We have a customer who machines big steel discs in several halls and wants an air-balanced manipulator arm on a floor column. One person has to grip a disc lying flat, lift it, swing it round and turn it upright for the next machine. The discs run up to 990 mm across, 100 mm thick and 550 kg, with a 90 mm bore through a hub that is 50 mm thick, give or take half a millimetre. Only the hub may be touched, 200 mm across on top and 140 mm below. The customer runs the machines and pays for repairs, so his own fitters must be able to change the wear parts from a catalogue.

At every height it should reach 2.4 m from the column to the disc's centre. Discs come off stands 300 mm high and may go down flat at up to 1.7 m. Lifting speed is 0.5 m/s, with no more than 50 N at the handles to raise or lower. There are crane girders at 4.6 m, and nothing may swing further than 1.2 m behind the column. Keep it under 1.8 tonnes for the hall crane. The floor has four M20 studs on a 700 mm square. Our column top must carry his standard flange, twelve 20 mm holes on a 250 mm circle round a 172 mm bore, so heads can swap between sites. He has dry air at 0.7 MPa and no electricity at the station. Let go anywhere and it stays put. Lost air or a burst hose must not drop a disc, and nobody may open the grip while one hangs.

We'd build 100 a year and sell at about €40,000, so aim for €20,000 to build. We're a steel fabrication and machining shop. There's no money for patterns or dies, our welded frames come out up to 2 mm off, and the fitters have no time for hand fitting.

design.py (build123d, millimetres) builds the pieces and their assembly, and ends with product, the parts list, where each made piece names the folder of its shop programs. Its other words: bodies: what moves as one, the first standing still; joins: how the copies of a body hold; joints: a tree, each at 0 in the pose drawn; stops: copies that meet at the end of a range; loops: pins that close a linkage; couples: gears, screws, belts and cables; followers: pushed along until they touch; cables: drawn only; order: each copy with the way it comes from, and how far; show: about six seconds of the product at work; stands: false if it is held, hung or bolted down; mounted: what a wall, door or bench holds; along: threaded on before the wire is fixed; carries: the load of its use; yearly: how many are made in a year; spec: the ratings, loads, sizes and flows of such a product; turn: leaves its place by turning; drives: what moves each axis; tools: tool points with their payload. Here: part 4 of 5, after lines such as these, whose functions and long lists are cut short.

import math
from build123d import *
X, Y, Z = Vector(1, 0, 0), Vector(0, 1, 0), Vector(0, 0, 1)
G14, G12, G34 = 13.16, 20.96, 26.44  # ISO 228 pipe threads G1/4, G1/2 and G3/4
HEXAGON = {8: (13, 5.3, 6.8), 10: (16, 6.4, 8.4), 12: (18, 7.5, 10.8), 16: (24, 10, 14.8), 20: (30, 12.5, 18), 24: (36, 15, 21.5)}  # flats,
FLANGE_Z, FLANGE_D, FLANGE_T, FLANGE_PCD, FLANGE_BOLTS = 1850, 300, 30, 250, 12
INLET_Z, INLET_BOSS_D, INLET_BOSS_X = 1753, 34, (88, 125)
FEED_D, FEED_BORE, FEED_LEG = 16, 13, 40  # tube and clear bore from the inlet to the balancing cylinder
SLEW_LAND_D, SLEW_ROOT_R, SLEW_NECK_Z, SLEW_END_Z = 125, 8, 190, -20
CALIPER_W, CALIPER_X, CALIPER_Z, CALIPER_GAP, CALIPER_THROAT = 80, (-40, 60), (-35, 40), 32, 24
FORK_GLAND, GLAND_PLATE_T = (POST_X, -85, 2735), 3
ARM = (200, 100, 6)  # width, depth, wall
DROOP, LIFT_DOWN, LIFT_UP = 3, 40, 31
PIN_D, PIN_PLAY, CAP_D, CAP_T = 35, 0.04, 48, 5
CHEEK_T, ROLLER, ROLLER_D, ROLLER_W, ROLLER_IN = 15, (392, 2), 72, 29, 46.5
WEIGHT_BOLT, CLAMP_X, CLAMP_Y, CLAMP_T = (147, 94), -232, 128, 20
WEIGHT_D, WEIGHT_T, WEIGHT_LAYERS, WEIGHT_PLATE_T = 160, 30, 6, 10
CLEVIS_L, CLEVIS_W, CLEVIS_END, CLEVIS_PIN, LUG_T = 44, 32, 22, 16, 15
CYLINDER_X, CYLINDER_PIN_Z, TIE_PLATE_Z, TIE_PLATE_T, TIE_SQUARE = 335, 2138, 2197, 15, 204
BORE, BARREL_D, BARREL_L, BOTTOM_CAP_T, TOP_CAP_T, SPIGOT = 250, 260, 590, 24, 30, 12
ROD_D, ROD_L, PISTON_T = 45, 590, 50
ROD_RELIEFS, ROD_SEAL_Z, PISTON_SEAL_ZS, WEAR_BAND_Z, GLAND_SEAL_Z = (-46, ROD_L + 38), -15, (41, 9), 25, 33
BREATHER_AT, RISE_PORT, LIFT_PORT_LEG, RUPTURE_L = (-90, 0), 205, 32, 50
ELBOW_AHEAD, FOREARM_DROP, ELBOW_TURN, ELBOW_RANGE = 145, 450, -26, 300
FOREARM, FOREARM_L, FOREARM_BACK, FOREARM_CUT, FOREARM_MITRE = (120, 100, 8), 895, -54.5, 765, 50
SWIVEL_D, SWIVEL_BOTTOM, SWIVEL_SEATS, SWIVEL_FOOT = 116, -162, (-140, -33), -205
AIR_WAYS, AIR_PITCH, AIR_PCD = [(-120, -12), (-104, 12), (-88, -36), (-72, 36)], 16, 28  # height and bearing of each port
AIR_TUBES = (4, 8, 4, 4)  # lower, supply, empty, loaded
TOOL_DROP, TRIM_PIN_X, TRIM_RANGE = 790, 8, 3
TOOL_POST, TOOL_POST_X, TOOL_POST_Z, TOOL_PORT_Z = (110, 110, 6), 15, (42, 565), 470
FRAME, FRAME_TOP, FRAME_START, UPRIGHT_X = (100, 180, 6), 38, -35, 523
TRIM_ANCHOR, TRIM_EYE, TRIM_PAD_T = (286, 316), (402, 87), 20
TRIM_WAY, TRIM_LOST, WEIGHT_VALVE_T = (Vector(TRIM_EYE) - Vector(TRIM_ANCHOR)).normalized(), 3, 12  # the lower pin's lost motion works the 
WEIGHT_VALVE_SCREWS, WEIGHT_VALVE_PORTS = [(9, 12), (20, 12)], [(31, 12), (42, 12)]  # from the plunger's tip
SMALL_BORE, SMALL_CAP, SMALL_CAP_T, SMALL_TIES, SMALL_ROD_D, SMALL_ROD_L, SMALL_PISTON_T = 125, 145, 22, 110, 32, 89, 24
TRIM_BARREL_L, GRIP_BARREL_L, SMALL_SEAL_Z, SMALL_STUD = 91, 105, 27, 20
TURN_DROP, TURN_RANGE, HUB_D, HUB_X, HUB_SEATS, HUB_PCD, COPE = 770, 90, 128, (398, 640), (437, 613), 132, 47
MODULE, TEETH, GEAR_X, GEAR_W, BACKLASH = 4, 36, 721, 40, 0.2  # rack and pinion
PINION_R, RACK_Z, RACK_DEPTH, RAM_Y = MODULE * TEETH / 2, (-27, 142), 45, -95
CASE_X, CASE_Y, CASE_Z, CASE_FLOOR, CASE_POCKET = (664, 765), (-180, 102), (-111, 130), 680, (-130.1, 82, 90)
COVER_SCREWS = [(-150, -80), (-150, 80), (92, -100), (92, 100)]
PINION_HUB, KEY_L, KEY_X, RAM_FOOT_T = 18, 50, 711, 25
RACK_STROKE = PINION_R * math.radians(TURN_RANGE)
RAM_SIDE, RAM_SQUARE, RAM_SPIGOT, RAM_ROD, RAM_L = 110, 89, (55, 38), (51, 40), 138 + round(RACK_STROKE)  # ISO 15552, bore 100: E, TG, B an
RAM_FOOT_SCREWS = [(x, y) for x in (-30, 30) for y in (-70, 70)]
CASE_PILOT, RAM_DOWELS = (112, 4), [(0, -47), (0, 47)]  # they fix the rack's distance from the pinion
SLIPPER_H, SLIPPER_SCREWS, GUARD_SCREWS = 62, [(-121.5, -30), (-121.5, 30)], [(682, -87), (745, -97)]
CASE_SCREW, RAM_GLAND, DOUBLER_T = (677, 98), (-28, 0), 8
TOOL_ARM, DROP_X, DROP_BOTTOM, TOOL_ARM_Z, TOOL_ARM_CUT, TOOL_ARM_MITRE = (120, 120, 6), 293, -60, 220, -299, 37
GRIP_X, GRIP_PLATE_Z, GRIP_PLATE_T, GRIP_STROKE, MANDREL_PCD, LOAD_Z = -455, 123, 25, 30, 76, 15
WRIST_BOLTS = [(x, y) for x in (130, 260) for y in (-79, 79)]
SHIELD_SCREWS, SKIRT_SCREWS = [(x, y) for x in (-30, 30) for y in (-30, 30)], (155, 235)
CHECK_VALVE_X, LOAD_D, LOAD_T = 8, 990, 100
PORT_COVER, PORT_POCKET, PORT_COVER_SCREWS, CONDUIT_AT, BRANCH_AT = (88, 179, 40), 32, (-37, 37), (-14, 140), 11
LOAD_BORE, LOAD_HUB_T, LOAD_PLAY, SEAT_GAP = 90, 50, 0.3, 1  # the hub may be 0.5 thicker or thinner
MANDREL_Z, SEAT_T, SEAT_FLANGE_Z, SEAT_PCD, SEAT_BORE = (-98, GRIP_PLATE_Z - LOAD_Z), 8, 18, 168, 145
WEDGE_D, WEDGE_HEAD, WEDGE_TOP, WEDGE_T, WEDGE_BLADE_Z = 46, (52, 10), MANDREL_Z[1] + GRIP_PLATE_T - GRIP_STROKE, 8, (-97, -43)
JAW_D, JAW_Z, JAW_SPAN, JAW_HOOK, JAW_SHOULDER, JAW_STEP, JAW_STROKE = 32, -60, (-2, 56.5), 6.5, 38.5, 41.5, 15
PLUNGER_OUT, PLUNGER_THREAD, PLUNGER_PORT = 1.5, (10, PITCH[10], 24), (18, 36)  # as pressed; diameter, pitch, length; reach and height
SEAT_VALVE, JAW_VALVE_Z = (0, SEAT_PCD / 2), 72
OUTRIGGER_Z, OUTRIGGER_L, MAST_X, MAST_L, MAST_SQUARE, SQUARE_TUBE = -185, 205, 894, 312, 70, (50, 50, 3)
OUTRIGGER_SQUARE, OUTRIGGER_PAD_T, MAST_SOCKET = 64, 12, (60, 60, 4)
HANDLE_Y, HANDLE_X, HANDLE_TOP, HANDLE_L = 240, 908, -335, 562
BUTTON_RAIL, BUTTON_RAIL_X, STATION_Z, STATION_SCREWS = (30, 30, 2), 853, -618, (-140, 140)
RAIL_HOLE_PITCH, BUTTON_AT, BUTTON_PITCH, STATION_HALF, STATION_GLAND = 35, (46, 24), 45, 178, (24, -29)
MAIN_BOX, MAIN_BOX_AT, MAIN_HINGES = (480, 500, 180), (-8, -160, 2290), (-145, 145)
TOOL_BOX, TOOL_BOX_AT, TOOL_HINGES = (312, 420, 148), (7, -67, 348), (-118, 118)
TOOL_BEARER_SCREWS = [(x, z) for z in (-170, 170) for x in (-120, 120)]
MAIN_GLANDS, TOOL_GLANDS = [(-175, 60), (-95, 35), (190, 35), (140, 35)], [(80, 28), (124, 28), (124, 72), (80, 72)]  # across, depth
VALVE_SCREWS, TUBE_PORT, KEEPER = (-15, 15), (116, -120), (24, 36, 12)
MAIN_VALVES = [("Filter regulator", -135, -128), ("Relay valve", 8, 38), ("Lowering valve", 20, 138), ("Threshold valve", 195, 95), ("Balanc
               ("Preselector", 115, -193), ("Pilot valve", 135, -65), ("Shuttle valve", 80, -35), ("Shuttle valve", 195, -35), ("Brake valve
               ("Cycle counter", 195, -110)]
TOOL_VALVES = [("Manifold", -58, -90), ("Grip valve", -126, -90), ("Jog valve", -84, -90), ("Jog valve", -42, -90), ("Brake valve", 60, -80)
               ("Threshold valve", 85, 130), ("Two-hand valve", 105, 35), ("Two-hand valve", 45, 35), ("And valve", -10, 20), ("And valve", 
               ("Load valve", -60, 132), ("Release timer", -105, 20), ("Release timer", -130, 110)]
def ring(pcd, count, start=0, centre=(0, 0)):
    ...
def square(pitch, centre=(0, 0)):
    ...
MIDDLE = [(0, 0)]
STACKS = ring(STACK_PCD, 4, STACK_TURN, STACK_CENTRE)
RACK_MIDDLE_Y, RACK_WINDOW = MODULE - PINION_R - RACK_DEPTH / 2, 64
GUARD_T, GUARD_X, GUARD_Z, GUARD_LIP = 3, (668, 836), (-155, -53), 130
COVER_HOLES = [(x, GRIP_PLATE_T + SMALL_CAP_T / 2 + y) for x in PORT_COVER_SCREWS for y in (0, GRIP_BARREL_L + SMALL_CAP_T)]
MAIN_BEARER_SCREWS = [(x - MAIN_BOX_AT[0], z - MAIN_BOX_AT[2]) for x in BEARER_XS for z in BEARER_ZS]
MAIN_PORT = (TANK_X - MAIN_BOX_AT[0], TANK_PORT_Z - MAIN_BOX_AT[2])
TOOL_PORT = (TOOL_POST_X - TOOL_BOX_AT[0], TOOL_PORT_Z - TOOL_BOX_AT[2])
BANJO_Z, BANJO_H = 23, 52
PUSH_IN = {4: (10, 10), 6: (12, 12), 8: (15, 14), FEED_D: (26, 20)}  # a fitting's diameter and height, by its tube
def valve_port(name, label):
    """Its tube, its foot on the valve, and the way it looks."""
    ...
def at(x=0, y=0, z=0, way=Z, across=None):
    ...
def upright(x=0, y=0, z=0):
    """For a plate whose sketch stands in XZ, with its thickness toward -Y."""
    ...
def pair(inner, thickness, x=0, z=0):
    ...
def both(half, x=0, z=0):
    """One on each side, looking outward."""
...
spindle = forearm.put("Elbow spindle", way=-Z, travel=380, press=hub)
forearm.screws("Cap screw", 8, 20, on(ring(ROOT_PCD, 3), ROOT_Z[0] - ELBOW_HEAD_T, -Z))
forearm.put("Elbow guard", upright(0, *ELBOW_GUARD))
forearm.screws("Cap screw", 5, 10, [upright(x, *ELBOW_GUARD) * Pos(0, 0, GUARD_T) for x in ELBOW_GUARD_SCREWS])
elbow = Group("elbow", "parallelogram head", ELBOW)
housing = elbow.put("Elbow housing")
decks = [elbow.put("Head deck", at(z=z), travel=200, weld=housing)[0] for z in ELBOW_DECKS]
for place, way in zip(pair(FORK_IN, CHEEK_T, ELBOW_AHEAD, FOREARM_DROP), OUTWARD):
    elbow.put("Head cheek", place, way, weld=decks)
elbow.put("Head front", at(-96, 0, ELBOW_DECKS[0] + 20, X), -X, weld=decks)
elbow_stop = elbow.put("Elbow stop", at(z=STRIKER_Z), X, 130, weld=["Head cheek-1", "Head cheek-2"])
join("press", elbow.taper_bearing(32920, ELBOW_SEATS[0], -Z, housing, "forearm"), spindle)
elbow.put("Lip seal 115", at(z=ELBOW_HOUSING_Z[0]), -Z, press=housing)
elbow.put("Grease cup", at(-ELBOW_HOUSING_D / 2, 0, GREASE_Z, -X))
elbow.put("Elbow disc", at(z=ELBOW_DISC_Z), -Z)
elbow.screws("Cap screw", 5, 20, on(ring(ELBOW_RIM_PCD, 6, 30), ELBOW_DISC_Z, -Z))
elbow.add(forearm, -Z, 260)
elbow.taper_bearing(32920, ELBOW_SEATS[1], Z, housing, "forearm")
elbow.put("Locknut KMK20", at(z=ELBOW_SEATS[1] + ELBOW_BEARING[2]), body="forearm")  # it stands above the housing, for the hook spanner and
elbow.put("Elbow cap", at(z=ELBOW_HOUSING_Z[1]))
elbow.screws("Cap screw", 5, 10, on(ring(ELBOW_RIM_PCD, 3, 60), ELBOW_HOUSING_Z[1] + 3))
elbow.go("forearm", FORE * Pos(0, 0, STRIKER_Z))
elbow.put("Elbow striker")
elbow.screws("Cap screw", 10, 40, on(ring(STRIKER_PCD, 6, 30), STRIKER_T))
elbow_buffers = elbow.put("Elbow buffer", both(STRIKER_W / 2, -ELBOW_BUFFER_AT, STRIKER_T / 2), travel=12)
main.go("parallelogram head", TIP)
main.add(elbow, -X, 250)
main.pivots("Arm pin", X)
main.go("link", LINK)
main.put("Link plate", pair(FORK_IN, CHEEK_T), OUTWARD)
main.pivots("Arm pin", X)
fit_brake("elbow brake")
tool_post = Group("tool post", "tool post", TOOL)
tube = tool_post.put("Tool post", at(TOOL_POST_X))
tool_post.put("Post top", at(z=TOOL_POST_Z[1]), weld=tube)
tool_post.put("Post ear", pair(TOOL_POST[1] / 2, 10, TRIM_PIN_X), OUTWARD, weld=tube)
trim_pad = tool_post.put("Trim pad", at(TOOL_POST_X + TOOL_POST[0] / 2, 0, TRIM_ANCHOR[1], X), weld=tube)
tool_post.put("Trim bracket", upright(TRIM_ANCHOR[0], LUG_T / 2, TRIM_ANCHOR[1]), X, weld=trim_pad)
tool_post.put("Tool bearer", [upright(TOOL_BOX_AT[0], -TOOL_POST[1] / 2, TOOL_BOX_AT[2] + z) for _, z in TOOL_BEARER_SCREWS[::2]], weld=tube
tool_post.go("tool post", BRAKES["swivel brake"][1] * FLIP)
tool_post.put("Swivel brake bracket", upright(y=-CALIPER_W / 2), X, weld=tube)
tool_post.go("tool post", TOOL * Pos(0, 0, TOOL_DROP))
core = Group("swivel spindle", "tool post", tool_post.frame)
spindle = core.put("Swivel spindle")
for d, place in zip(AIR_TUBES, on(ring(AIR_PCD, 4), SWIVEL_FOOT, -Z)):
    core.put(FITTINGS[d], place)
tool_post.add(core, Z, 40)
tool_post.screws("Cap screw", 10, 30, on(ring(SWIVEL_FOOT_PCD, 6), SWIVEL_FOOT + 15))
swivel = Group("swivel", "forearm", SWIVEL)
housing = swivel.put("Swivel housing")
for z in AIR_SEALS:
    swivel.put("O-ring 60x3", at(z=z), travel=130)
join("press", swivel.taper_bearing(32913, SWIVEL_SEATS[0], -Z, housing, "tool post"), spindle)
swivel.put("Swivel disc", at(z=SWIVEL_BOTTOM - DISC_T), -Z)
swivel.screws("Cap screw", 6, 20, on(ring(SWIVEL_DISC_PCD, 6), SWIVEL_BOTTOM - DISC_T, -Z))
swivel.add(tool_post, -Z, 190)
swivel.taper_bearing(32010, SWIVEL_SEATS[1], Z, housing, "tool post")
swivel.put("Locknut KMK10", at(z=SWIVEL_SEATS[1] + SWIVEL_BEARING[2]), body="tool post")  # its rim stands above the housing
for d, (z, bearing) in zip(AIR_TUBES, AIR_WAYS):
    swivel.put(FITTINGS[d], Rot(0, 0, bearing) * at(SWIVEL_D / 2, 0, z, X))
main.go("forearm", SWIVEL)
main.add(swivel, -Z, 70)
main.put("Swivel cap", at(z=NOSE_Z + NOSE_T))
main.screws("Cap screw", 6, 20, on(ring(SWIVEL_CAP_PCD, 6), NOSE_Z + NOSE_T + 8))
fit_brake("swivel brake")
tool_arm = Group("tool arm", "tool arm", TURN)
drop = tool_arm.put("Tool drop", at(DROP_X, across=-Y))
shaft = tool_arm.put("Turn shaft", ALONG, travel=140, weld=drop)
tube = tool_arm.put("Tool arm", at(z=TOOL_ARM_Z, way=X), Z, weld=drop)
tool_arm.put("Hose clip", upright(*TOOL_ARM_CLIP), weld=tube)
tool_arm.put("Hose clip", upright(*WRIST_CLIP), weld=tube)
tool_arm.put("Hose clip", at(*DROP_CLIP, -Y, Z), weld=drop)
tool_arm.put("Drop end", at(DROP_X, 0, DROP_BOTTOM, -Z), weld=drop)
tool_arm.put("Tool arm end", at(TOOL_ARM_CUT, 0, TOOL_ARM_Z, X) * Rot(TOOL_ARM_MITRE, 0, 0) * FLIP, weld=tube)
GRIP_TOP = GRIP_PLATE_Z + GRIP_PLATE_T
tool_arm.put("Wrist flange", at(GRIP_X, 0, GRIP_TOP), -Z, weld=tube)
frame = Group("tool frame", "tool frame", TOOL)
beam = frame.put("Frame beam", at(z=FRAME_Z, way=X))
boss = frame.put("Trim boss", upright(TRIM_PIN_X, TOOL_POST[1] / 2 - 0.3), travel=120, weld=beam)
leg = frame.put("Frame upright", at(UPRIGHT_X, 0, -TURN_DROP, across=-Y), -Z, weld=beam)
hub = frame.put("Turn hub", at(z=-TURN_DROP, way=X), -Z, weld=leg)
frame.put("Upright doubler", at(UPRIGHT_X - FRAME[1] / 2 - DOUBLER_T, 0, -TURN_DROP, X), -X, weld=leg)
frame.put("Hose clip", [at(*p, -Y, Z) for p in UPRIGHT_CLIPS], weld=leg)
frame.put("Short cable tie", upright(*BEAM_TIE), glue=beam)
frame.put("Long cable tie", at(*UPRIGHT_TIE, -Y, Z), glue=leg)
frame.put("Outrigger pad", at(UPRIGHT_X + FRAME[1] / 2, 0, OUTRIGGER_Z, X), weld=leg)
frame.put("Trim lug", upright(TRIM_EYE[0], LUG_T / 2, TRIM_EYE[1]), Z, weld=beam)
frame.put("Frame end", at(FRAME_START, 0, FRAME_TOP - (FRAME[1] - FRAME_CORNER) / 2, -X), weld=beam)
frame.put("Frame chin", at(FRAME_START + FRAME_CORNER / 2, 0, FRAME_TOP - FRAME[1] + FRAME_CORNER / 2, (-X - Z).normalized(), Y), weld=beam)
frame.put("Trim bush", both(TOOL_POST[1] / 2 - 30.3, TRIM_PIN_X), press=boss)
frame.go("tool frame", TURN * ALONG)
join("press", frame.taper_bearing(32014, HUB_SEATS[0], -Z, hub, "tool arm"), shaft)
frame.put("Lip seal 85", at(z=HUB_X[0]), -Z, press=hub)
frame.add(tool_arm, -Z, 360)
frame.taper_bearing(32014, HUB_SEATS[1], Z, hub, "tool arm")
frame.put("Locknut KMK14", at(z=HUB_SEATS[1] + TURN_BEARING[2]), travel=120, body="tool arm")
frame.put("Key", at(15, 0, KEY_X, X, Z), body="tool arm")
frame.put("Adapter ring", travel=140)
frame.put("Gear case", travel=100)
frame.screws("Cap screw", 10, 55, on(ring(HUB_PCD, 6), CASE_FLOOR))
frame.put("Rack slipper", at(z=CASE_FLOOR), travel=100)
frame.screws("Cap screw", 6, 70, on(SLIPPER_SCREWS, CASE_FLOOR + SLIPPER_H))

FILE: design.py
ram = Group("turn cylinder", "tool frame", TURN * Pos(GEAR_X, RAM_Y, CASE_Z[1]))
ram.unit("Turn cylinder", "Turn piston", "rack", at(z=RAM_FOOT_T + RAM_SPIGOT[1]))
RAM_TOP = RAM_FOOT_T + RAM_SPIGOT[1] + RAM_L
ram.put("Gland", at(*RAM_GLAND, RAM_TOP))
ram.put("Ram spacer", at(z=RAM_FOOT_T), -Z, 100)
ram.put("Dowel 8x50", on(RAM_DOWELS, -12), -Z, press=ram.put("Ram foot", way=-Z))
ram.screws("Cap screw", 10, 70, on(square(RAM_SQUARE), 11, -Z))
ram.put("Rack", at(0, -PINION_R - RAM_Y, -CASE_Z[1]), -Z, body="rack")
frame.add(ram, Y, 180)
frame.screws("Bolt", 10, 45, [at(RAM_Y + y, CASE_Z[1] + RAM_FOOT_T, GEAR_X + x, Y) for x, y in RAM_FOOT_SCREWS])
frame.put("Pinion", at(z=GEAR_X - GEAR_W / 2), travel=80, body="tool arm")
frame.put("Pin cap", at(z=GEAR_X + GEAR_W / 2), body="tool arm")
frame.screws("Bolt", 12, 25, at(z=GEAR_X + GEAR_W / 2 + CAP_T), "tool arm")
frame.put("Gear cover", at(z=CASE_X[1]))
frame.screws("Cap screw", 8, 25, on(COVER_SCREWS, CASE_X[1] + 10))
frame.go("tool frame", TURN)
guard = Group("rack guard", "tool frame", TURN)
sheet = guard.put("Rack guard", at(0, CASE_Y[0] - GUARD_T, GUARD_Z[0], Y, -X))
guard.put("Rack sleeve", at(GEAR_X, RACK_MIDDLE_Y, GUARD_Z[0] + GUARD_T), weld=sheet)
frame.add(guard, -Y, 140)
frame.screws("Cap screw", 6, 16, [upright(x, CASE_Y[0] - GUARD_T, z) for x, z in GUARD_SCREWS])
frame.screws("Cap screw", 8, 12, upright(CASE_SCREW[0], CASE_Y[0], CASE_SCREW[1]))  # it blanks the thread for a lifting eye
main.go("tool post", TOOL)
main.add(frame, -Z, 120)
main.pin("Trim pin", TRIM_PIN_X)

# Trim cylinder
TRIM_SPAN, TRIM_BODY, TRIM_LEG = math.dist(TRIM_ANCHOR, TRIM_EYE), TRIM_BARREL_L + 2 * SMALL_CAP_T, Y.rotate(Axis.X, 20)
trim = small_cylinder("trim cylinder", "trim barrel", "trim rod", TRIM * Pos(0, 0, CLEVIS_L), "Trim barrel", TRIM_BARREL_L, TRIM_SPAN - 2 * CLEVIS_L, [("Elbow fitting", TRIM_LEG)] * 2)
trim.put("Stud M10x160", on(square(SMALL_TIES), TRIM_BODY / 2 + 80), travel=170)
trim.nuts(10, on(square(SMALL_TIES), TRIM_BODY) + on(square(SMALL_TIES), 0, -Z))
trim.put("Stud M16x35", at(z=17), -Z)
trim.put("Clevis", at(z=-CLEVIS_L), -Z)
trim.put("Clevis", at(z=TRIM_SPAN - CLEVIS_L, way=-Z), Z, body="trim rod")
main.go("trim barrel", TRIM)
main.add(trim, -X, 120)
main.clevis_pin(Location())
main.go("trim rod", TRIM)
main.clevis_pin(at(z=TRIM_SPAN))
WEIGHT_VALVE = TRIM * at(0, (LUG_T + WEIGHT_VALVE_T) / 2, TRIM_SPAN + CLEVIS_END, Y, -X)
main.go("tool frame", WEIGHT_VALVE)
main.unit("Weight valve", "Weight plunger", None, Location())
main.screws("Cap screw", 5, 20, on(WEIGHT_VALVE_SCREWS, WEIGHT_VALVE_T / 2))

# Gripper
gripper = Group("gripper", "tool arm", GRIP)
GRIP_BACK = GRIP_TOP + GRIP_BARREL_L + 2 * SMALL_CAP_T
GRIP_CYLINDER = GRIP * at(z=GRIP_BACK, way=-Z, across=-Y)
SEAT, COVER = at(z=LOAD_Z), upright(0, -SMALL_CAP / 2, GRIP_PLATE_Z)
mandrel = gripper.put("Mandrel", SEAT)
gripper.put("Seat ring", SEAT, -Z, 120)
gripper.screws("Cap screw", 8, 16, on(ring(SEAT_PCD, 6), LOAD_Z + SEAT_FLANGE_Z))
gripper.put("Seat pad", SEAT * at(z=SEAT_T, way=-Z), travel=120, glue=mandrel)

SEAT_SENSOR, JAW_SENSOR = SEAT * at(*SEAT_VALVE, -SEAT_GAP), SEAT * at(0, WEDGE_D / 2, JAW_VALVE_Z, Y)
gripper.unit("Plunger valve", "Valve plunger", None, SEAT_SENSOR, travel=30)
gripper.put("Gripper plate", at(z=GRIP_PLATE_Z))
gripper.screws("Cap screw", 10, 30, on(ring(MANDREL_PCD, 4), GRIP_TOP - 11))
grip_cylinder = small_cylinder("grip cylinder", "tool arm", "wedge", GRIP_CYLINDER, "Grip barrel", GRIP_BARREL_L, GRIP_BACK - LOAD_Z - WEDGE_TOP,
                               [("Branch elbow", Z), ("Elbow fitting", -Z)])
grip_cylinder.go("wedge", GRIP)
wedge = grip_cylinder.put("Wedge", SEAT, -Z)  # tightened on the bench, by its blade and the rod's flats
gripper.add(grip_cylinder, Z, 240)
JAWS = {"inner jaw": SEAT * Pos(0, 0, JAW_Z), "outer jaw": SEAT * Pos(0, 0, JAW_Z) * Rot(0, 0, 180)}
jaws = []
for name, place in JAWS.items():  # pushed in until they meet, under the lifted cylinder; the wedge's ribs then drop into their grooves
    jaws += gripper.put("Jaw", place * ALONG, body=name)
    gripper.steps[-1]["aside"] = {copy: heading(GRIP, Z * 2 * GRIP_STROKE) for copy in grip_cylinder.members}
_, jaw_plunger = gripper.unit("Plunger valve", "Valve plunger", "jaw valve", JAW_SENSOR)
gripper.put("Stud M10x180", on(square(SMALL_TIES), GRIP_BACK + 10), travel=190)
gripper.nuts(10, on(square(SMALL_TIES), GRIP_BACK))
gripper.put("Gripper shield", at(z=GRIP_BACK))
gripper.screws("Cap screw", 6, 16, on(SHIELD_SCREWS, GRIP_BACK + 4))
gripper.put("Port cover", COVER)
gripper.screws("Cap screw", 5, 50, [COVER * p for p in on(COVER_HOLES, PORT_COVER[2])])
gripper.put("Conduit elbow", COVER * at(*CONDUIT_AT, PORT_COVER[2]))
main.go("tool arm", GRIP)
main.add(gripper, -Z, 60)
main.screws("Bolt", 12, 35, on(WRIST_BOLTS, GRIP_TOP + 12))
main.put("Wrist skirt", upright(0, -97, GRIP_PLATE_Z))
main.screws("Cap screw", 5, 10, [upright(x, -99, GRIP_PLATE_Z + GRIP_PLATE_T / 2) for x in SKIRT_SCREWS])
main.go("tool arm", TURN * upright(CHECK_VALVE_X, -TOOL_ARM[0] / 2, TOOL_ARM_Z))
main.put("Check valve")
main.screws("Cap screw", 5, 30, [at(0, y, 24) for y in VALVE_SCREWS])

# Handles
OUTRIGGER_X, CLAMP_Z = UPRIGHT_X + FRAME[1] / 2 + OUTRIGGER_PAD_T, OUTRIGGER_Z + SQUARE_TUBE[1]
outrigger = Group("outrigger", "tool frame", TOOL)
tube = outrigger.put("Outrigger tube", at(OUTRIGGER_X + 10, 0, OUTRIGGER_Z, X), weld=outrigger.put("Outrigger foot", at(OUTRIGGER_X, 0, OUTRIGGER_Z, X)))
tube = outrigger.put("Outrigger tube", at(MAST_X - 33 - OUTRIGGER_L, 0, CLAMP_Z, X), Z, weld=tube)
outrigger.put("Mast plate", at(MAST_X - 33, 0, CLAMP_Z, X), weld=tube)
handles, SIDES = Group("handles", "tool frame", TOOL), (-HANDLE_Y, HANDLE_Y)
crossbar = handles.put("Handle crossbar", upright(MAST_X, 0, HANDLE_TOP + 25))
handles.put("Handle mast", at(MAST_X, 0, HANDLE_TOP + 50), weld=crossbar)
handles.put("Mast socket", at(MAST_X, 0, HANDLE_TOP + 50), travel=MAST_L + 10, weld=crossbar)
heads = handles.put("Handle head", [at(BUTTON_RAIL_X - 18, y, HANDLE_TOP + 25, X) for y in SIDES], OUTWARD, weld=crossbar)
rails = handles.put("Button rail", [at(BUTTON_RAIL_X, y, HANDLE_TOP - HANDLE_L) for y in SIDES], -Z, weld=heads)
grips = handles.put("Handle", [at(HANDLE_X, y, HANDLE_TOP - HANDLE_L) for y in SIDES], -Z, weld=heads)
join("weld", handles.put("Handle foot", [at(BUTTON_RAIL_X, y, HANDLE_TOP - HANDLE_L, -Z) for y in SIDES], weld=rails), grips)
STATIONS = [at(BUTTON_RAIL_X - 15, y, STATION_Z, X, -way) for y, way in zip(SIDES, OUTWARD)]
STATION_GLANDS = [point(place, STATION_GLAND[0], 0, STATION_GLAND[1])[:2] for place in STATIONS]
handles.put("Button station", STATIONS, -X)
handles.put("Stop button", [place * Pos(BUTTON_AT[0], 0, BUTTON_AT[1]) for place in STATIONS], travel=25)
handles.put("Gland", on(STATION_GLANDS, STATION_Z + STATION_HALF), travel=15)
handles.screws("Cap screw", 6, 40, [p for z in STATION_SCREWS for p in both(HANDLE_Y + 15, BUTTON_RAIL_X, STATION_Z + z)])
main.go("tool frame", TOOL * ALONG)
main.add(outrigger, Z, 60)
main.screws("Cap screw", 8, 20, on(square(OUTRIGGER_SQUARE, (0, OUTRIGGER_Z)), OUTRIGGER_X + 10))
main.add(handles, Z, 120)
main.put("Mast plate", at(0, CLAMP_Z, MAST_X + 25))
main.screws("Bolt", 8, 75, on(square(MAST_SQUARE, (0, CLAMP_Z)), MAST_X + 33))
main.nuts(8, on(square(MAST_SQUARE, (0, CLAMP_Z)), MAST_X - 33, -Z), 15)

# Counterweights
WEIGHT_IN = WEIGHT_T * WEIGHT_LAYERS / 2
STACK_END = 3 * WEIGHT_IN + WEIGHT_PLATE_T
tail = Group("weight frame", "upper arm", UPPER)
tail.put("Weight plate", pair(WEIGHT_IN, WEIGHT_PLATE_T), Z, weld=tail.put("Clamp bar", at(CLAMP_X, 0, ARM[1] / 2)))
main.go("upper arm", UPPER)
main.add(tail, Z, 150)
main.screws("Bolt", 12, 40, both(ARM[0] / 2 + CHEEK_T, *WEIGHT_BOLT))
main.nuts(12, both(-WEIGHT_IN, *WEIGHT_BOLT), 20)
CLAMP_BOLTS = [(CLAMP_X, -CLAMP_Y), (CLAMP_X, CLAMP_Y)]
main.put("Clamp bar", at(CLAMP_X, 0, -ARM[1] / 2, -Z))
main.screws("Bolt", 12, 180, on(CLAMP_BOLTS, ARM[1] / 2 + CLAMP_T))
main.nuts(12, on(CLAMP_BOLTS, -ARM[1] / 2 - CLAMP_T, -Z), 50)
for k, way in ((2, Z), (3, -Z), (0, X), (1, Z)):
    (x, z), pack = STACKS[k], Group(f"weight pack {k + 1}", "upper arm", UPPER)  # held between the plates, which spring apart, until its stud is in
    for layer in range(WEIGHT_LAYERS):
        pack.put("Weight disc", upright(x, WEIGHT_IN - layer * WEIGHT_T, z))
    main.add(pack, way, 220)
    main.put("Stud M20x720", upright(x, -360, z), travel=480)
for layer in range(WEIGHT_LAYERS):
    main.put("Weight disc", [p for x, z in STACKS for p in both(WEIGHT_IN + WEIGHT_PLATE_T + layer * WEIGHT_T, x, z)], travel=280)
for lift in (0, HEXAGON[20][2]):
    main.nuts(20, [p for x, z in STACKS for p in both(STACK_END + lift, x, z)], 90)

# Slew brake, cabinets and the load
fit_brake("slew brake")
fit_cabinet("Main", "head", MAIN_CABINET, MAIN_BOX, MAIN_HINGES, MAIN_VALVES, MAIN_GLANDS, Y, MAIN_BEARER_SCREWS, [MAIN_PORT])
fit_cabinet("Tool", "tool post", TOOL_CABINET, TOOL_BOX, TOOL_HINGES, TOOL_VALVES, TOOL_GLANDS, -Y, TOOL_BEARER_SCREWS, [TOOL_PORT, TUBE_PORT])
main.go("tool arm", GRIP)
main.put("Disc load", at(z=LOAD_Z - SEAT_GAP), -Z, 110)  # clamped between the seat pad and the jaws
main.steps[-1]["aside"] = {copy: heading(GRIP * place, -X * JAW_STROKE) for name, place in JAWS.items() for copy in bodies[name]}
main.steps[-1]["aside"] |= {copy: heading(GRIP, Z * GRIP_STROKE) for copy in bodies["wedge"]}
order += main.steps

# ---- Joints
accessories, joints = joints, []
TRIM_PISTON = TRIM_SPAN - 2 * CLEVIS_L - SMALL_ROD_L - SMALL_CAP_T - SPIGOT  # the piston's front face, from the rear cap's spigot
STOP_TRAVEL = [stop_span(lift) - stop_span(-DROOP) for lift in (-LIFT_DOWN, LIFT_UP)]
joint("slew", "hinge", "base", "head", SLEW, Z, holds_by="hand")
joint("lift", "hinge", "head", "upper arm", FORK, Y, range=[DROOP - LIFT_DOWN, DROOP + LIFT_UP])  # driven by the lift cylinder, through the slide and the rollers
joint("lower pivot", "hinge", "head", "lower arm", LOWER, Y)
joint("head pivot", "hinge", "upper arm", "parallelogram head", TIP, Y)
joint("link pivot", "hinge", "upper arm", "link", LINK, Y)
joint("rollers", "hinge", "upper arm", "rollers", ROLLERS, Y)
joint("lift cylinder", "slide", "head", "slide", SLIDE, Z, range=[arm_point(ROLLER, lift).Z - arm_point(ROLLER, -DROOP).Z for lift in (LIFT_UP, -LIFT_DOWN)])
joint("stop rod", "hinge", "lower arm", "stop rod", STOP_ROD, Y)
joint("stop block", "slide", "stop rod", "stop block", STOP_ROD, Z, range=STOP_TRAVEL)
joint("elbow", "hinge", "parallelogram head", "forearm", ELBOW, Z, range=[-ELBOW_RANGE / 2 - ELBOW_TURN, ELBOW_RANGE / 2 - ELBOW_TURN], holds_by="hand")
joint("swivel", "hinge", "forearm", "tool post", SWIVEL, Z, holds_by="hand")
# Trim and turn end where their pistons meet the cylinder caps.
joint("trim", "hinge", "tool post", "tool frame", TOOL * Pos(TRIM_PIN_X, 0, 0), Y, range=[-TRIM_RANGE, TRIM_RANGE])
joint("trim barrel", "hinge", "tool post", "trim barrel", TRIM, Y)
joint("trim cylinder", "slide", "trim barrel", "trim rod", TRIM, Z, range=[SMALL_PISTON_T - TRIM_PISTON, TRIM_BARREL_L - 2 * SPIGOT - TRIM_PISTON])
joint("turn", "hinge", "tool frame", "tool arm", TURN * Pos(UPRIGHT_X, 0, 0), X, range=[0, TURN_RANGE])
joint("rack", "slide", "tool frame", "rack", TURN * Pos(GEAR_X, RAM_Y, 0), -Z, range=[0, RACK_STROKE])
joint("grip", "slide", "tool arm", "wedge", GRIP, Z, range=[0, GRIP_STROKE])
for name, place in JAWS.items():
    joint(name, "slide", "tool arm", name, GRIP * place * Pos(JAW_SHOULDER, 0, 0), -X, range=[0, JAW_STROKE])
joint("jaw valve", "slide", "tool arm", "jaw valve", GRIP * JAW_SENSOR, Z, range=[-3, 1])
joints += accessories
stop("lift", DROOP - LIFT_DOWN, "Buffer ring-1", "Top cap-1")
stop("lift", DROOP + LIFT_UP, *stop_buffer, *stop_block)
for side, buffer in zip((1, -1), elbow_buffers):
    stop("elbow", side * ELBOW_RANGE / 2 - ELBOW_TURN, buffer, *elbow_stop)
stop("grip", 0, *wedge, *mandrel)
stop("grip", GRIP_STROKE, *wedge, "Small front cap-2")


def air_drive(name, by, bore, rod, lever, speed, **more):
    """Rated at 0.7 MPa and peak at 0.8, less a twentieth for valves and lines; lever in metres, or 1 on a slide."""
    area = 0.95 * math.pi / 4 * (bore**2 - rod**2)
    return {"joint": name, "by": by, "rated": round(0.7 * area * lever), "peak": round(0.8 * area * lever), "speed": speed, **more}


# The lift's holding brake is the blocking valve in the cylinder's port. The calipers park the balanced arm: slew 470, elbow 225, swivel 185 N m.
drives = [
    air_drive("lift cylinder", ["Cylinder barrel-1", "Piston-1"], BORE, ROD_D, 1, 130, brake=True),  # at the lift axis: 12,400 N m, 19 degrees a second
    air_drive("trim cylinder", ["Trim barrel-1", "Small piston-1"], SMALL_BORE, 0, 1, 35),  # at the trim axis: 3,200 N m, 5 degrees a second
    air_drive("turn", ["Turn cylinder-1", "Turn piston-1"], 100, 0, PINION_R / 1000, 30),
    air_drive("grip", ["Grip barrel-1", "Small piston-2"], SMALL_BORE, SMALL_ROD_D, 1, 50),
    *[air_drive(name, [f"Brake cylinder-{k}", f"Brake piston-{k}"], 63, 0, 1, 20) for k, name in enumerate(("lift brake", "elbow brake", "swivel brake", "slew brake"), 1)],
]

# ---- Hoses
cables = []


def via(body, frame, *spots):
    """Points (x, y, z) or (x, y, z, direction) on one body."""
    return [[body, point(frame, *spot[:3]), *[heading(frame, way.normalized()) for way in spot[3:]]] for spot in spots]


def hose(d, *runs, finish="black rubber"):
    through = [spot for run in runs for spot in run]
    for k, spot in enumerate(through):
        if len(spot) == 2:
            before, here, after = (Vector(through[i][1]) for i in (max(k - 1, 0), k, min(k + 1, len(through) - 1)))
            spot.append(list(sum((leg.normalized() for leg in (here - before, after - here) if leg.length), Vector()).normalized()))
    cables.append({"d": d, "finish": finish, "through": through})


def clipped(place, way):
    return (*(Vector(place) - Y * HOSE_OFF), way)


WORLD, GLAND_Z, TUBE = Location(), TOOL_BOX_AT[2] - TOOL_BOX[1] / 2 - 38, "#2f6fd0 plastic"
UNDER_ARM, UNDER_FOREARM = -ARM[1] / 2 - CONDUIT_OFF, -FOREARM[1] - CONDUIT_OFF
CONDUIT_END, OVER_BRAKE = 240, -108
# Supply
hose(16, via("base", BASE, (INLET_BOSS_X[1] + 75, 0, INLET_Z, X), (340, -30, 1600), (425, -37, 1150, -Z), (445, -40, 550), (545, -48, 130), (790, -150, 9, X - Y * 0.3),
             (1150, -160, 9, X)), finish="#173f8f plastic")
FEED_X = INLET_BOSS_X[0] - 1.1 * G12

hose(FEED_D, via("base", BASE, (FEED_X, 0, INLET_Z - FEED_LEG, -Z), (FEED_X, 0, 1465, -Z), (0, 0, 1400, -X), (-FEED_X, 0, 1465, Z), (0, 0, 1680, Z),
                 (0, 0, FLANGE_Z + SLEW_END_Z - 95, Z)), finish=TUBE)
# Relay to the balancing cylinder, and the blocking valve's pilot
GLAND_TOPS = [(MAIN_BOX_AT[0] + x, MAIN_BOX_AT[1] - depth, MAIN_BOX_AT[2] + MAIN_BOX[1] / 2 + 38) for x, depth in MAIN_GLANDS]
SLEW_LINE, LIFT_LINE, PILOT_LINE = [(x, y, GLAND_TOPS[3][2], Z) for x, y in ring(10, 3, 45, GLAND_TOPS[3])]
LEG_Y = -BARREL_D / 2 - BANJO_Z
hose(18, via("head", WORLD, (*GLAND_TOPS[1], Z), (-43, -215, 2636, X), (130, -235, 2612), (240, -220, 2590, X), (CYLINDER_X, LEG_Y, 2700, Z),
             (CYLINDER_X, LEG_Y, LIFT_PORT_Z - LIFT_PORT_LEG - RUPTURE_L, Z)))
hose(4, via("head", WORLD, PILOT_LINE, (170, -218, 2606, X), (240, -208, 2594, X), (CYLINDER_X, LEG_Y - 14, 2700, Z), (CYLINDER_X, -205, LIFT_PORT_Z - 22, Z),
            (CYLINDER_X, -BARREL_D / 2 - BANJO_H, LIFT_PORT_Z, Y)))
# Sensor conduit into the fork; from there to the rise sensor and back
hose(16, via("head", WORLD, (*GLAND_TOPS[2], Z), (190, -150, 2675), (FORK_GLAND[0] + 38, *FORK_GLAND[1:], -X)))
for s in (-2.2, 2.2):
    hose(4, via("head", WORLD, (60, FORK_GLAND[1] - s, FORK_GLAND[2], -X), (20 - s, -30, 2715, Y), (85 - s, 105 + s, 2700), (150, 145 + s, 2700, X), (270 + s, 140, 2580, -Z)),
         via("head", CYLINDER * RISE_SENSOR, (30, s, 1.1 * G14, -X)))
# Conduit round the fork, under the upper arm, down the elbow and along the forearm
hose(28, via("head", WORLD, (-183, -220, 2578, Z), (-172, -218, 2705), (-115, -212, 2805), (-10, -205, 2858), (80, -200, 2895, X + Z * 0.3), (150, -160, 2965, Y * 0.6 + Z),
             (65, -92, 3045, -X), (-40, -70, 3078)),
     via("upper arm", UPPER, (-232, -60, -92, -X), (ARM_CLIPS[0], -60, UNDER_ARM, -X), (-590, -60, -70, -X), (-1000, -60, -100, -X), (ARM_CLIPS[1], -60, UNDER_ARM, -X)),
     via("parallelogram head", ELBOW, (95, -8, 358, -X), (0, 0, 262, -Z), (0, 0, 100, -Z)),
     via("forearm", FORE, (0, 0, -85, -Z), (-92, 0, -175, -X), *[(x, 0, UNDER_FOREARM, -X) for x in (*FOREARM_CLIPS, CONDUIT_END - FOREARM_L)]))
# Its four tubes rise under the nose, clear of the swivel brake that circles below them.
for d, (z, bearing), (y, lift) in zip(AIR_TUBES, AIR_WAYS, ((-4, -3), (4, -3), (-5, 5), (5, 5))):
    hose(d, via("forearm", SWIVEL, (CONDUIT_END, y, UNDER_FOREARM + lift, -X), (180, bearing / 2, OVER_BRAKE, Y * (bearing / 100) - X), (138, bearing, max(z - 22, OVER_BRAKE))),
         via("forearm", SWIVEL * Rot(0, 0, bearing), (SWIVEL_D / 2 + 20, 0, z, -X)))
for d, (x, y) in zip(AIR_TUBES, ring(AIR_PCD, 4)):
    hose(d, via("tool post", TOOL, (x, y, TOOL_DROP + SWIVEL_FOOT - 20, -Z), (TOOL_POST_X + x * 0.7, -45, TOOL_PORT_Z - y * 0.7, -Y), (TOOL_POST_X + x * 0.7, -72, TOOL_PORT_Z - y * 0.7, -Y)))
# Tool cabinet to the two button stations
for (x, depth), y, end, gland in zip(TOOL_GLANDS, (-66, -66), SIDES[::-1], STATION_GLANDS[::-1]):
    lag, start = 30 * (end > 0), (TOOL_BOX_AT[0] + x, TOOL_BOX_AT[1] - depth, GLAND_Z, -Z)
    hose(24, via("tool post", TOOL, start), via("tool frame", TOOL, (262, y, -45 - lag, X), (460 - lag / 3, y, 12 - lag, X), (618 - 2 * lag, y, -150, -Z), (595 - 2 * lag, y - 25, -335, -Z),
                 (690 - lag / 2, -172, -462 - lag, X), (760 + 0.8 * lag, -170, -330, Z), (735 + lag, -75, -140, Z), (795 + lag / 2, -130 + 5 * lag, -5 - lag, X * 0.5 + Y * (end / HANDLE_Y)),
                 (822, end * 0.85, -140, -Z), (*gland, STATION_Z + STATION_HALF + 38, -Z)))
# Tool cabinet to the turn cylinder and the gripper
THIRD_GLAND = (TOOL_BOX_AT[0] + TOOL_GLANDS[2][0], TOOL_BOX_AT[1] - TOOL_GLANDS[2][1], GLAND_Z, -Z)
hose(22, via("tool post", TOOL, THIRD_GLAND), via("tool frame", TOOL, (262, -90, -60, X), (455, -90, -4, X), (588, -90, -150, -Z), (565, -115, -335, -Z), (665, -198, -445, X),
             (765, -198, -350, Z), (840, -140, -130, Z), (768, -100, -40, -X), *[(GEAR_X + RAM_GLAND[0], RAM_Y, z, -Z) for z in (-130, CASE_Z[1] + RAM_TOP + 38 - TURN_DROP)]))
hose(18, via("tool post", TOOL, (TOOL_BOX_AT[0] + TOOL_GLANDS[3][0], TOOL_BOX_AT[1] - TOOL_GLANDS[3][1], GLAND_Z, -Z)),
     via("tool frame", TOOL, (262, -86, -88, X), (440, -86, -32, X), (530, -80, -150, -Z), *[clipped(p, -Z) for p in UPRIGHT_CLIPS], (545, -95, -765, -Z), (449, -95, -889, -X)),
     via("tool arm", TURN, clipped(DROP_CLIP, Z), (304, -72, 190, Z), (234, -72, 258, -X), clipped(TOOL_ARM_CLIP, -X), (CHECK_VALVE_X + 90, -73, TOOL_ARM_CLIP[2], -X)))
for d, z, finish in ((6, 32, "white plastic"), (6, 0, "white plastic"), (4, -32, "black rubber")):
    hose(d, via("tool arm", TURN, (CHECK_VALVE_X + 90, -73, TOOL_ARM_CLIP[2] + z / 6, -X), (CHECK_VALVE_X + 28, -73, TOOL_ARM_Z + z, -X)))
    hose(d, via("tool arm", TURN, (CHECK_VALVE_X - 62, -73, TOOL_ARM_Z + z, -X), (-165, -73, 232 + z / 6, -X)), finish=finish)
hose(18, via("tool arm", TURN, (-165, -73, 232, -X), clipped(WRIST_CLIP, -X), (-305, -110, 205, -X)), via("tool arm", GRIP * COVER, (CONDUIT_AT[0] + 40, CONDUIT_AT[1], PORT_COVER[2] + 22, -X)))
INTO_COVER = [(x, y, PORT_POCKET, -Z) for x, y in ring(7, 3, 0, CONDUIT_AT)]
hose(6, via("tool arm", GRIP * COVER, INTO_COVER[1], (-22, 105, 10, -Y), (0, 78, 10, X), (20, 100, 12, Y), (0, COVER_HOLES[1][1] - 24, 14.5, Y)), finish="white plastic")
hose(6, via("tool arm", GRIP * COVER, INTO_COVER[2], (-14, 105, 18, -Y), (0, 78, 18, -Y), (0, COVER_HOLES[0][1] + 24, 14.5, -Y)), finish="white plastic")
# Grip pressure passes the jaw valve and then the seat valve; its two tubes loop under the cover and round the mandrel's neck.
(REACH, HEIGHT), NECK_TUBE_Z = PLUNGER_PORT, LOAD_Z + 92
for s, start, *end in (
    (-2.2, [(BRANCH_AT, COVER_HOLES[1][1] - 24, 14.5, -Y), (25, 100, 20, -Y)], via("tool arm", GRIP * JAW_SENSOR, (-REACH, 0, HEIGHT, X))),
    (2.2, [INTO_COVER[0], (-6, 122, 14, -Y), (8, 90, 27, X * 0.4 - Y)], via("tool arm", GRIP, (-56, 60, 88, Y - Z)), via("tool arm", GRIP * SEAT_SENSOR, (-REACH, 0, HEIGHT, X))),
):
    y = -SMALL_CAP / 2 - PORT_POCKET / 2 - s
    hose(4, via("tool arm", GRIP * COVER, *start, (20, 20, PORT_POCKET / 2 + s, -Y), (20, -4, PORT_POCKET / 2 + s, -Y)),
         via("tool arm", GRIP, (28, y, 80, -Z), (4, y, 54, -X), (-20, y + 8, 82, Z), (-42 - s, -48, NECK_TUBE_Z, Y - X * 0.6), (-55 - s, 0, NECK_TUBE_Z, Y)), *end)
hose(4, via("tool arm", GRIP * JAW_SENSOR, (REACH, 0, HEIGHT, X)), via("tool arm", GRIP, (42, 72, 74, Y * 0.6 - Z)), via("tool arm", GRIP * SEAT_SENSOR, (REACH, 0, HEIGHT, -X)))
# Through the grommet in the cabinet's back: the trim cylinder's two tubes in their conduit, the swivel brake's, and the weight valve's pair
SWIVEL_LINE, *WEIGHT_LINES = [(TUBE_PORT[0] + x, TUBE_PORT[1] + y, 5, Z) for x, y in ((0, 11), (-11, 4), (11, 4))]
TRIM_LINES, TRIM_PORT_X = [(TUBE_PORT[0] + x, TUBE_PORT[1] - 8, 5, Z) for x in (-3.5, 3.5)], SMALL_CAP / 2 + 1.1 * G14
TRIM_CONDUIT = Vector(TRIM_PORT_X + 22, 62, CLEVIS_L + TRIM_BODY + 25)
for z, s in ((SMALL_CAP_T / 2, 3.2), (TRIM_BODY - SMALL_CAP_T / 2, -3.2)):
    hose(6, via("trim barrel", TRIM, (*(Vector(TRIM_PORT_X, 0, CLEVIS_L + z) + TRIM_LEG * 24), TRIM_LEG), (*(TRIM_CONDUIT + Y * s), X * 0.5 + Z)))
hose(16, via("trim barrel", TRIM, (*TRIM_CONDUIT, X * 0.5 + Z)), via("tool post", TOOL, (205, 85, -10, -X), (123, 85, 90, Z), (123, -10, 220, -Y)),
     via("tool post", TOOL_CABINET, (TUBE_PORT[0], TUBE_PORT[1] - 8, 5, Z)))
for k, (spot, line) in enumerate(zip(WEIGHT_VALVE_PORTS, WEIGHT_LINES)):
    hose(4, via("tool frame", WEIGHT_VALVE, (*spot, WEIGHT_VALVE_T / 2 + PUSH_IN[4][1], Z)), via("tool frame", TOOL, (400, 62 + 5 * k, 25, -X - Z), (230, 62 + 5 * k, 5, -X)),
         via("tool post", TOOL, (TOOL_BOX_AT[0] + line[0], 62, 110, Z), (TOOL_BOX_AT[0] + line[0], -10, TOOL_BOX_AT[2] + line[1], -Y)), via("tool post", TOOL_CABINET, line))
# Brakes
for name, body_points in (
    ("slew brake", via("head", WORLD, SLEW_LINE, (155, -150, 2612, Y), (188, -95, 2540, -Z), (188, -95, 2290, -Z), clipped(BEAM_CLIP, -Z), (300, -110, 2075))),
    ("lift brake", via("head", WORLD, LIFT_LINE, (90, -170, 2612, -X), (-20, -110, 2520, -X), (-115, 0, 2500, Y), (-50, 150, 2520), (10, 185, 2620, Z), (30, 186, 2730, Z))),
    ("elbow brake", via("forearm", FORE, (-30, 0, -155, X - Z), (120, 0, -140, X))),
    ("swivel brake", via("tool post", TOOL_CABINET, (*SWIVEL_LINE[:3], -Z)) + via("tool post", TOOL, (120, 0, 220, Y), (100, 120, 270), (20, 200, 450, Z))),
):
    hose(6, body_points, via(BRAKES[name][0], BRAKES[name][1], (50, 0, CALIPER_Z[1] + 41, -X)))


def port(valve, label):
    """The mouth of a valve's fitting in its cabinet, and the way it looks."""
    tube, foot, way = valve_port(valve[0], label)
    return (*(valve_seat(valve) + foot + way * PUSH_IN[tube][1]), way)


def bundle(gland, y, way, pcd, count):
    """The tubes that lie side by side in a gland."""
    return [(x, y, z, way) for x, z in ring(pcd, count, 0, gland)]


def tube_run(body, frame, d, start, out, end, back):
    """It leaves start straight for out and end for back, and crosses between them; its bends have a radius of 3.4 diameters."""
    first, last = Vector(start[:3]), Vector(end[:3])
    corners, spots, radius = [first, first + start[3] * out, last + end[3] * back, last], [start], 3.4 * d
    for before, corner, after in zip(corners, corners[1:], corners[2:]):
        a, b = (corner - before).normalized(), (after - corner).normalized()
        if (half := math.radians(a.get_angle(b)) / 2) > 0.02:
            leg, crown = radius * math.tan(half), corner + (b - a).normalized() * (radius / math.cos(half) - radius)
            spots += [(*(corner - a * leg), a), (*crown, a + b), (*(corner + b * leg), b)]
    hose(d, via(body, frame, *spots, (*last, -end[3])), finish=TUBE)


# Inside the cabinets
FILTER, RELAY, LOWERING, SUPPLY_GUARD, EMPTY, LOADED, PILOT, BALANCE, RUNNING, BRAKE_VALVE, COUNTER = MAIN_VALVES
CONDUIT, LIFT_HOSE, SENSOR_LINES, BRAKE_LINES = [bundle(gland, MAIN_BOX[1] / 2 - 10, -Y, *size) for gland, size in zip(MAIN_GLANDS, ((12, 5), (0, 1), (8, 2), (10, 3)))]
for run in (
    # Supply
    (FEED_D, (*MAIN_PORT, -55, Z), 60, port(FILTER, "in"), 25),
    (FEED_D, port(FILTER, "out"), 45, port(RELAY, "in"), 25),
    (8, port(FILTER, "tool"), 40, CONDUIT[1], 100),
    (6, port(FILTER, "empty"), 10, port(EMPTY, "in"), 10),
    (6, port(FILTER, "loaded"), 10, port(LOADED, "in"), 10),
    (6, port(FILTER, "brakes"), 45, port(BRAKE_VALVE, "in"), 20),
    (4, port(FILTER, "in branch"), 20, port(SUPPLY_GUARD, "pilot"), 30),
    # Balance
    (4, port(EMPTY, "out"), 10, port(BALANCE, "a"), 25),
    (4, port(LOADED, "out"), 10, port(PILOT, "in"), 20),
    (4, port(PILOT, "out"), 35, port(BALANCE, "b"), 15),
    (4, port(PILOT, "out branch"), 35, port(COUNTER, "in"), 15),
    (4, port(BALANCE, "out"), 20, port(RELAY, "pilot"), 20),
    (FEED_D, port(RELAY, "out"), 30, port(LOWERING, "in"), 115),
    (FEED_D, port(LOWERING, "out"), 45, LIFT_HOSE[0], 15),
    # The tool's signals: loaded, empty and lower
    (4, CONDUIT[0], 10, port(PILOT, "set"), 40),
    (4, CONDUIT[3], 65, port(PILOT, "reset"), 45),
    (4, CONDUIT[4], 40, port(LOWERING, "pilot"), 25),
    # Run signal, to the blocking valve and the brake valve
    (4, port(PILOT, "set branch"), 25, port(RUNNING, "a"), 15),
    (4, port(PILOT, "reset branch"), 20, port(RUNNING, "b"), 15),
    (4, port(RUNNING, "out"), 85, SENSOR_LINES[0], 10),
    (4, SENSOR_LINES[1], 20, port(SUPPLY_GUARD, "in"), 35),
    (4, port(SUPPLY_GUARD, "out"), 30, BRAKE_LINES[0], 10),
    (4, port(SUPPLY_GUARD, "out branch"), 20, port(BRAKE_VALVE, "pilot"), 35),
    # Brake air: elbow, slew and lift
    (6, port(BRAKE_VALVE, "a"), 70, CONDUIT[2], 55),
    (6, port(BRAKE_VALVE, "b"), 125, BRAKE_LINES[1], 40),
    (6, port(BRAKE_VALVE, "c"), 75, BRAKE_LINES[2], 115),
):
    tube_run("head", MAIN_CABINET, *run)
MANIFOLD, GRIP_VALVE, TURN_VALVE, TRIM_VALVE, SWIVEL_VALVE, TOOL_GUARD, GRIP_HANDS, RELEASE_HANDS, GRIPPED, MAY_LOWER, LATCH, SET_DOWN, UNLOADED = TOOL_VALVES
FAR, NEAR, TURN_LINES, GRIP_LINES = [bundle(gland, 10 - TOOL_BOX[1] / 2, Y, *size) for gland, size in zip(TOOL_GLANDS, ((15, 8), (15, 8), (8, 2), (9, 3)))]
LOWER_SIGNAL, SUPPLY, EMPTY_SIGNAL, LOAD_SIGNAL = [(TOOL_PORT[0] + 0.7 * x, TOOL_PORT[1] - 0.7 * y, 5, Z) for x, y in ring(AIR_PCD, 4)]
for run in (
    # Supply: the grip and jog valves take theirs from the manifold's gallery
    (8, SUPPLY, 25, port(MANIFOLD, "in"), 45),
    (6, port(MANIFOLD, "brake"), 30, port(SWIVEL_VALVE, "in"), 30),
    (4, port(MANIFOLD, "stations"), 60, port(TOOL_GUARD, "in"), 75),
    (4, port(MANIFOLD, "sense"), 15, port(TOOL_GUARD, "pilot"), 45),
    # Through both stop buttons to the other buttons, and on through both stations' brake valves and levers as the run signal
    (4, port(TOOL_GUARD, "out"), 30, NEAR[0], 10),
    (4, NEAR[4], 20, FAR[0], 15),
    (4, FAR[7], 20, NEAR[5], 15),
    (4, NEAR[6], 15, FAR[6], 30),
    (4, FAR[3], 10, port(LATCH, "in"), 90),
    (4, port(LATCH, "in branch"), 20, port(SWIVEL_VALVE, "pilot"), 45),
    (6, port(SWIVEL_VALVE, "a"), 45, SWIVEL_LINE, 40),
    # Turn and trim
    (4, FAR[4], 10, port(TURN_VALVE, "14"), 30),
    (4, FAR[5], 20, port(TURN_VALVE, "12"), 25),
    (4, NEAR[2], 15, port(TRIM_VALVE, "14"), 50),
    (4, NEAR[3], 15, port(TRIM_VALVE, "12"), 25),
    (6, port(TURN_VALVE, "4"), 30, TURN_LINES[0], 55),
    (6, port(TURN_VALVE, "2"), 35, TURN_LINES[1], 20),
    (6, port(TRIM_VALVE, "2"), 40, TRIM_LINES[0], 25),
    (6, port(TRIM_VALVE, "4"), 50, TRIM_LINES[1], 45),
    # Grip, and the latch of the loaded state
    (4, FAR[1], 60, port(GRIP_HANDS, "a"), 20),
    (4, NEAR[7], 65, port(GRIP_HANDS, "b"), 25),
    (4, port(GRIP_HANDS, "out"), 20, port(GRIP_VALVE, "14"), 20),
    (6, port(GRIP_VALVE, "4"), 30, GRIP_LINES[1], 25),
    (6, port(GRIP_VALVE, "2"), 30, GRIP_LINES[2], 35),
    (4, port(GRIP_HANDS, "out branch"), 30, port(GRIPPED, "a"), 30),
    (4, GRIP_LINES[0], 35, port(GRIPPED, "b"), 20),
    (4, port(GRIPPED, "out"), 25, port(LATCH, "set"), 25),
    (4, port(LATCH, "out"), 50, LOAD_SIGNAL, 10),
    (4, port(LATCH, "off"), 35, EMPTY_SIGNAL, 30),
    # Release: lower, set down, unload, open
    (4, FAR[2], 10, port(RELEASE_HANDS, "a"), 70),
    (4, NEAR[1], 20, port(RELEASE_HANDS, "b"), 25),
    (4, port(RELEASE_HANDS, "out"), 25, port(MAY_LOWER, "b"), 30),
    (4, port(LATCH, "out branch"), 20, port(MAY_LOWER, "a"), 20),
    (4, port(MAY_LOWER, "out"), 25, LOWER_SIGNAL, 20),
    (4, port(TOOL_GUARD, "out branch"), 45, WEIGHT_LINES[1], 15),
    (4, WEIGHT_LINES[0], 40, port(SET_DOWN, "pilot"), 25),
    (4, port(RELEASE_HANDS, "out branch"), 15, port(SET_DOWN, "in"), 20),
    (4, port(SET_DOWN, "out"), 35, port(LATCH, "reset"), 10),
    (4, port(LATCH, "reset branch"), 15, port(UNLOADED, "pilot"), 25),
    (4, port(LATCH, "off branch"), 15, port(UNLOADED, "in"), 25),
    (4, port(UNLOADED, "out"), 25, port(GRIP_VALVE, "12"), 25),
):
    tube_run("tool post", TOOL_CABINET, *run)

# ---- Materials, finishes and catalogue names
ORANGE, BLUE, ZINC = "#e2490e paint", "#2b86d0 paint", "zinc steel"
S355, S235, ALLOY, ALUMINIUM, STAINLESS = "structural steel S355", "mild steel S235", "alloy steel 42CrMo4", "aluminium 6061-T6", "stainless steel 304"
MADE = [
    (S355, BLUE, "Base plate, Column, Gusset, Column flange, Inlet boss"),
    (S355, ORANGE, "Housing flange, Slew housing, Head foot, Reservoir tube, Fork deck, Fork plate, Far fork plate, Guide post, Post strut, Cylinder beam, Cabinet bearer, "
                   "Stop bracket, Slew brake bracket, Lift brake bracket, Elbow brake bracket, Swivel brake bracket, Cylinder eye, Bottom tie plate, Top tie plate, "
                   "Cylinder barrel, Arm tube, Pivot boss, Tail cheek, Arm doubler, Link plate, Weight plate, Clamp bar, Stop lug, Head cheek, Head deck, Head front, "
                   "Elbow housing, Elbow cap, Forearm tube, Forearm hub, Forearm nose, Nose pin, Nose strap, Nose chin, Swivel cap, Post top, Tool post, Post ear, "
                   "Trim bracket, Tool bearer, Frame beam, Frame chin, Frame end, Frame upright, Trim boss, Trim lug, Trim barrel, Grip barrel, Turn hub, Ram foot, "
                   "Tool drop, Tool arm, Drop end, Tool arm end, Wrist flange, Gripper plate, Clevis, Elbow stop, Arm rib, Outrigger pad, Trim pad, Roller collar, "
                   "Gland plate, Nose cheek, Guard saddle, Elbow guard, Upright doubler"),
    (S355, ZINC, "Brake disc face, Brake disc core, Stop disc, Elbow disc, Swivel disc, Brake blade, Blade spacer, Levelling bar, Levelling block, Slide plate, "
                 "Carrier bar, Pin cap, Stop block, Stop collar, Swivel housing, Elbow striker, Mandrel, Seat ring"),
    (S235, ZINC, "Weight disc, Roller spacer, Joint stay"),
    (S235, "blackened steel", "Shaft washer"),
    (S235, ORANGE, "Handle crossbar, Handle head, Handle, Button rail, Handle foot, Rack sleeve, Mast socket"),
    ("steel DC01", ORANGE, "Main cabinet, Tool cabinet, Main door, Tool door, Lock keeper, Rack guard"),
    (ALLOY, ORANGE, "Slew spindle, Elbow spindle, Turn shaft"),
    (ALLOY, "steel", "Abutment ring, Pivot ring, Cross spindle, Track bar, Fork pin, Arm pin, Roller shaft, Cylinder pin, Trim pin"),
    (ALLOY, "chrome", "Piston rod, Small rod, Swivel spindle"),
    (ALLOY, "blackened steel", "Wedge, Jaw"),
    ("steel C45", "blackened steel", "Pinion, Rack"),
    (ALLOY, ZINC, "Clevis pin, Float sleeve"),
    (ALUMINIUM, "aluminium", "Caliper, Piston, Small piston, Bearing spacer"),
    (ALUMINIUM, ORANGE, "Bottom cap, Top cap, Small rear cap, Small front cap, Gear case, Gear cover, Ram spacer, Port cover"),
    (ALUMINIUM, "aluminium", "Adapter ring, Gripper shield"),
    (STAINLESS, "stainless steel", "Outrigger tube, Outrigger foot, Mast plate, Handle mast, Wrist skirt"),
    ("phosphor bronze", "bronze", "Rack slipper"),
]


def thread(male, d, pitch, z0, z1, points=MIDDLE):
    return [{"male": male, "d": d, "pitch": pitch, "from": [x, y, z0], "to": [x, y, z1]} for x, y in points]


def bought(name, finish, grams, threads=None, material="steel", **more):
    return {"bought": name, "finish": finish, "material": material, "grams": grams, **({"threads": threads} if threads else {}), **more}


pieces = {name: {"folder": name.lower().replace(" ", "_"), "material": material, "finish": finish} for material, finish, names in MADE for name in names.split(", ")}
pieces["Small rod"]["threads"] = thread(True, 16, 2, -SMALL_STUD, -4) + thread(True, 16, 2, SMALL_ROD_L + 4, SMALL_ROD_L + SMALL_STUD)
pieces["Piston rod"]["threads"] = thread(True, 24, 3, -76, ROD_RELIEFS[0] - 3) + thread(True, 24, 3, ROD_RELIEFS[1] + 3, ROD_L + 70)
pieces["Gripper plate"]["threads"] = thread(False, 10, 1.5, 0, GRIP_PLATE_T, square(SMALL_TIES))
pieces["Small piston"]["threads"] = thread(False, 16, 2, 0, SMALL_PISTON_T)
pieces["Clevis"]["threads"] = thread(False, 16, 2, 24, CLEVIS_L)
pieces["Wedge"]["threads"] = thread(False, 16, 2, WEDGE_TOP - SMALL_STUD - 4, WEDGE_TOP)
STANDARDS = {"Cap screw": "ISO4762", "Bolt": "ISO4017", "Nut": "ISO4032", "Washer": "ISO7089", "Stud": "ROD", "O-ring": "ORING", "Dowel": "ISO2338"}

for name in placed:
    kind, _, size = name.rpartition(" ")
    if kind in STANDARDS:
        pieces[name] = {"bought": f"{STANDARDS[kind]} {size}"}
pieces["Stud M16x715"]["finish"] = ORANGE
for size, grams in ((32020, 1900), (32920, 1150), (32014, 840), (32913, 310), (32010, 370)):
    for part, share in (("cup", 0.35), ("cone", 0.65)):
        pieces[f"Bearing {part} {size}"] = bought(f"taper roller bearing {size}", "steel", round(grams * share))
PIVOT_NAME, ROLLER_NAME = "spherical roller bearing 22207", "track roller bearing NUTR35"
JOINT_NAME, LOCK_NAME = "one-way rotary air joint G1/2, M20x1.5, 13 mm bore", "quarter-turn cam lock 19 mm with detent"
BRAKE_NAME, RAM_NAME = "short-stroke air cylinder 63 x 10, spring return", "air cylinder ISO 15552, 100 x 113, double acting, cushioned, both ports in the rear cap"
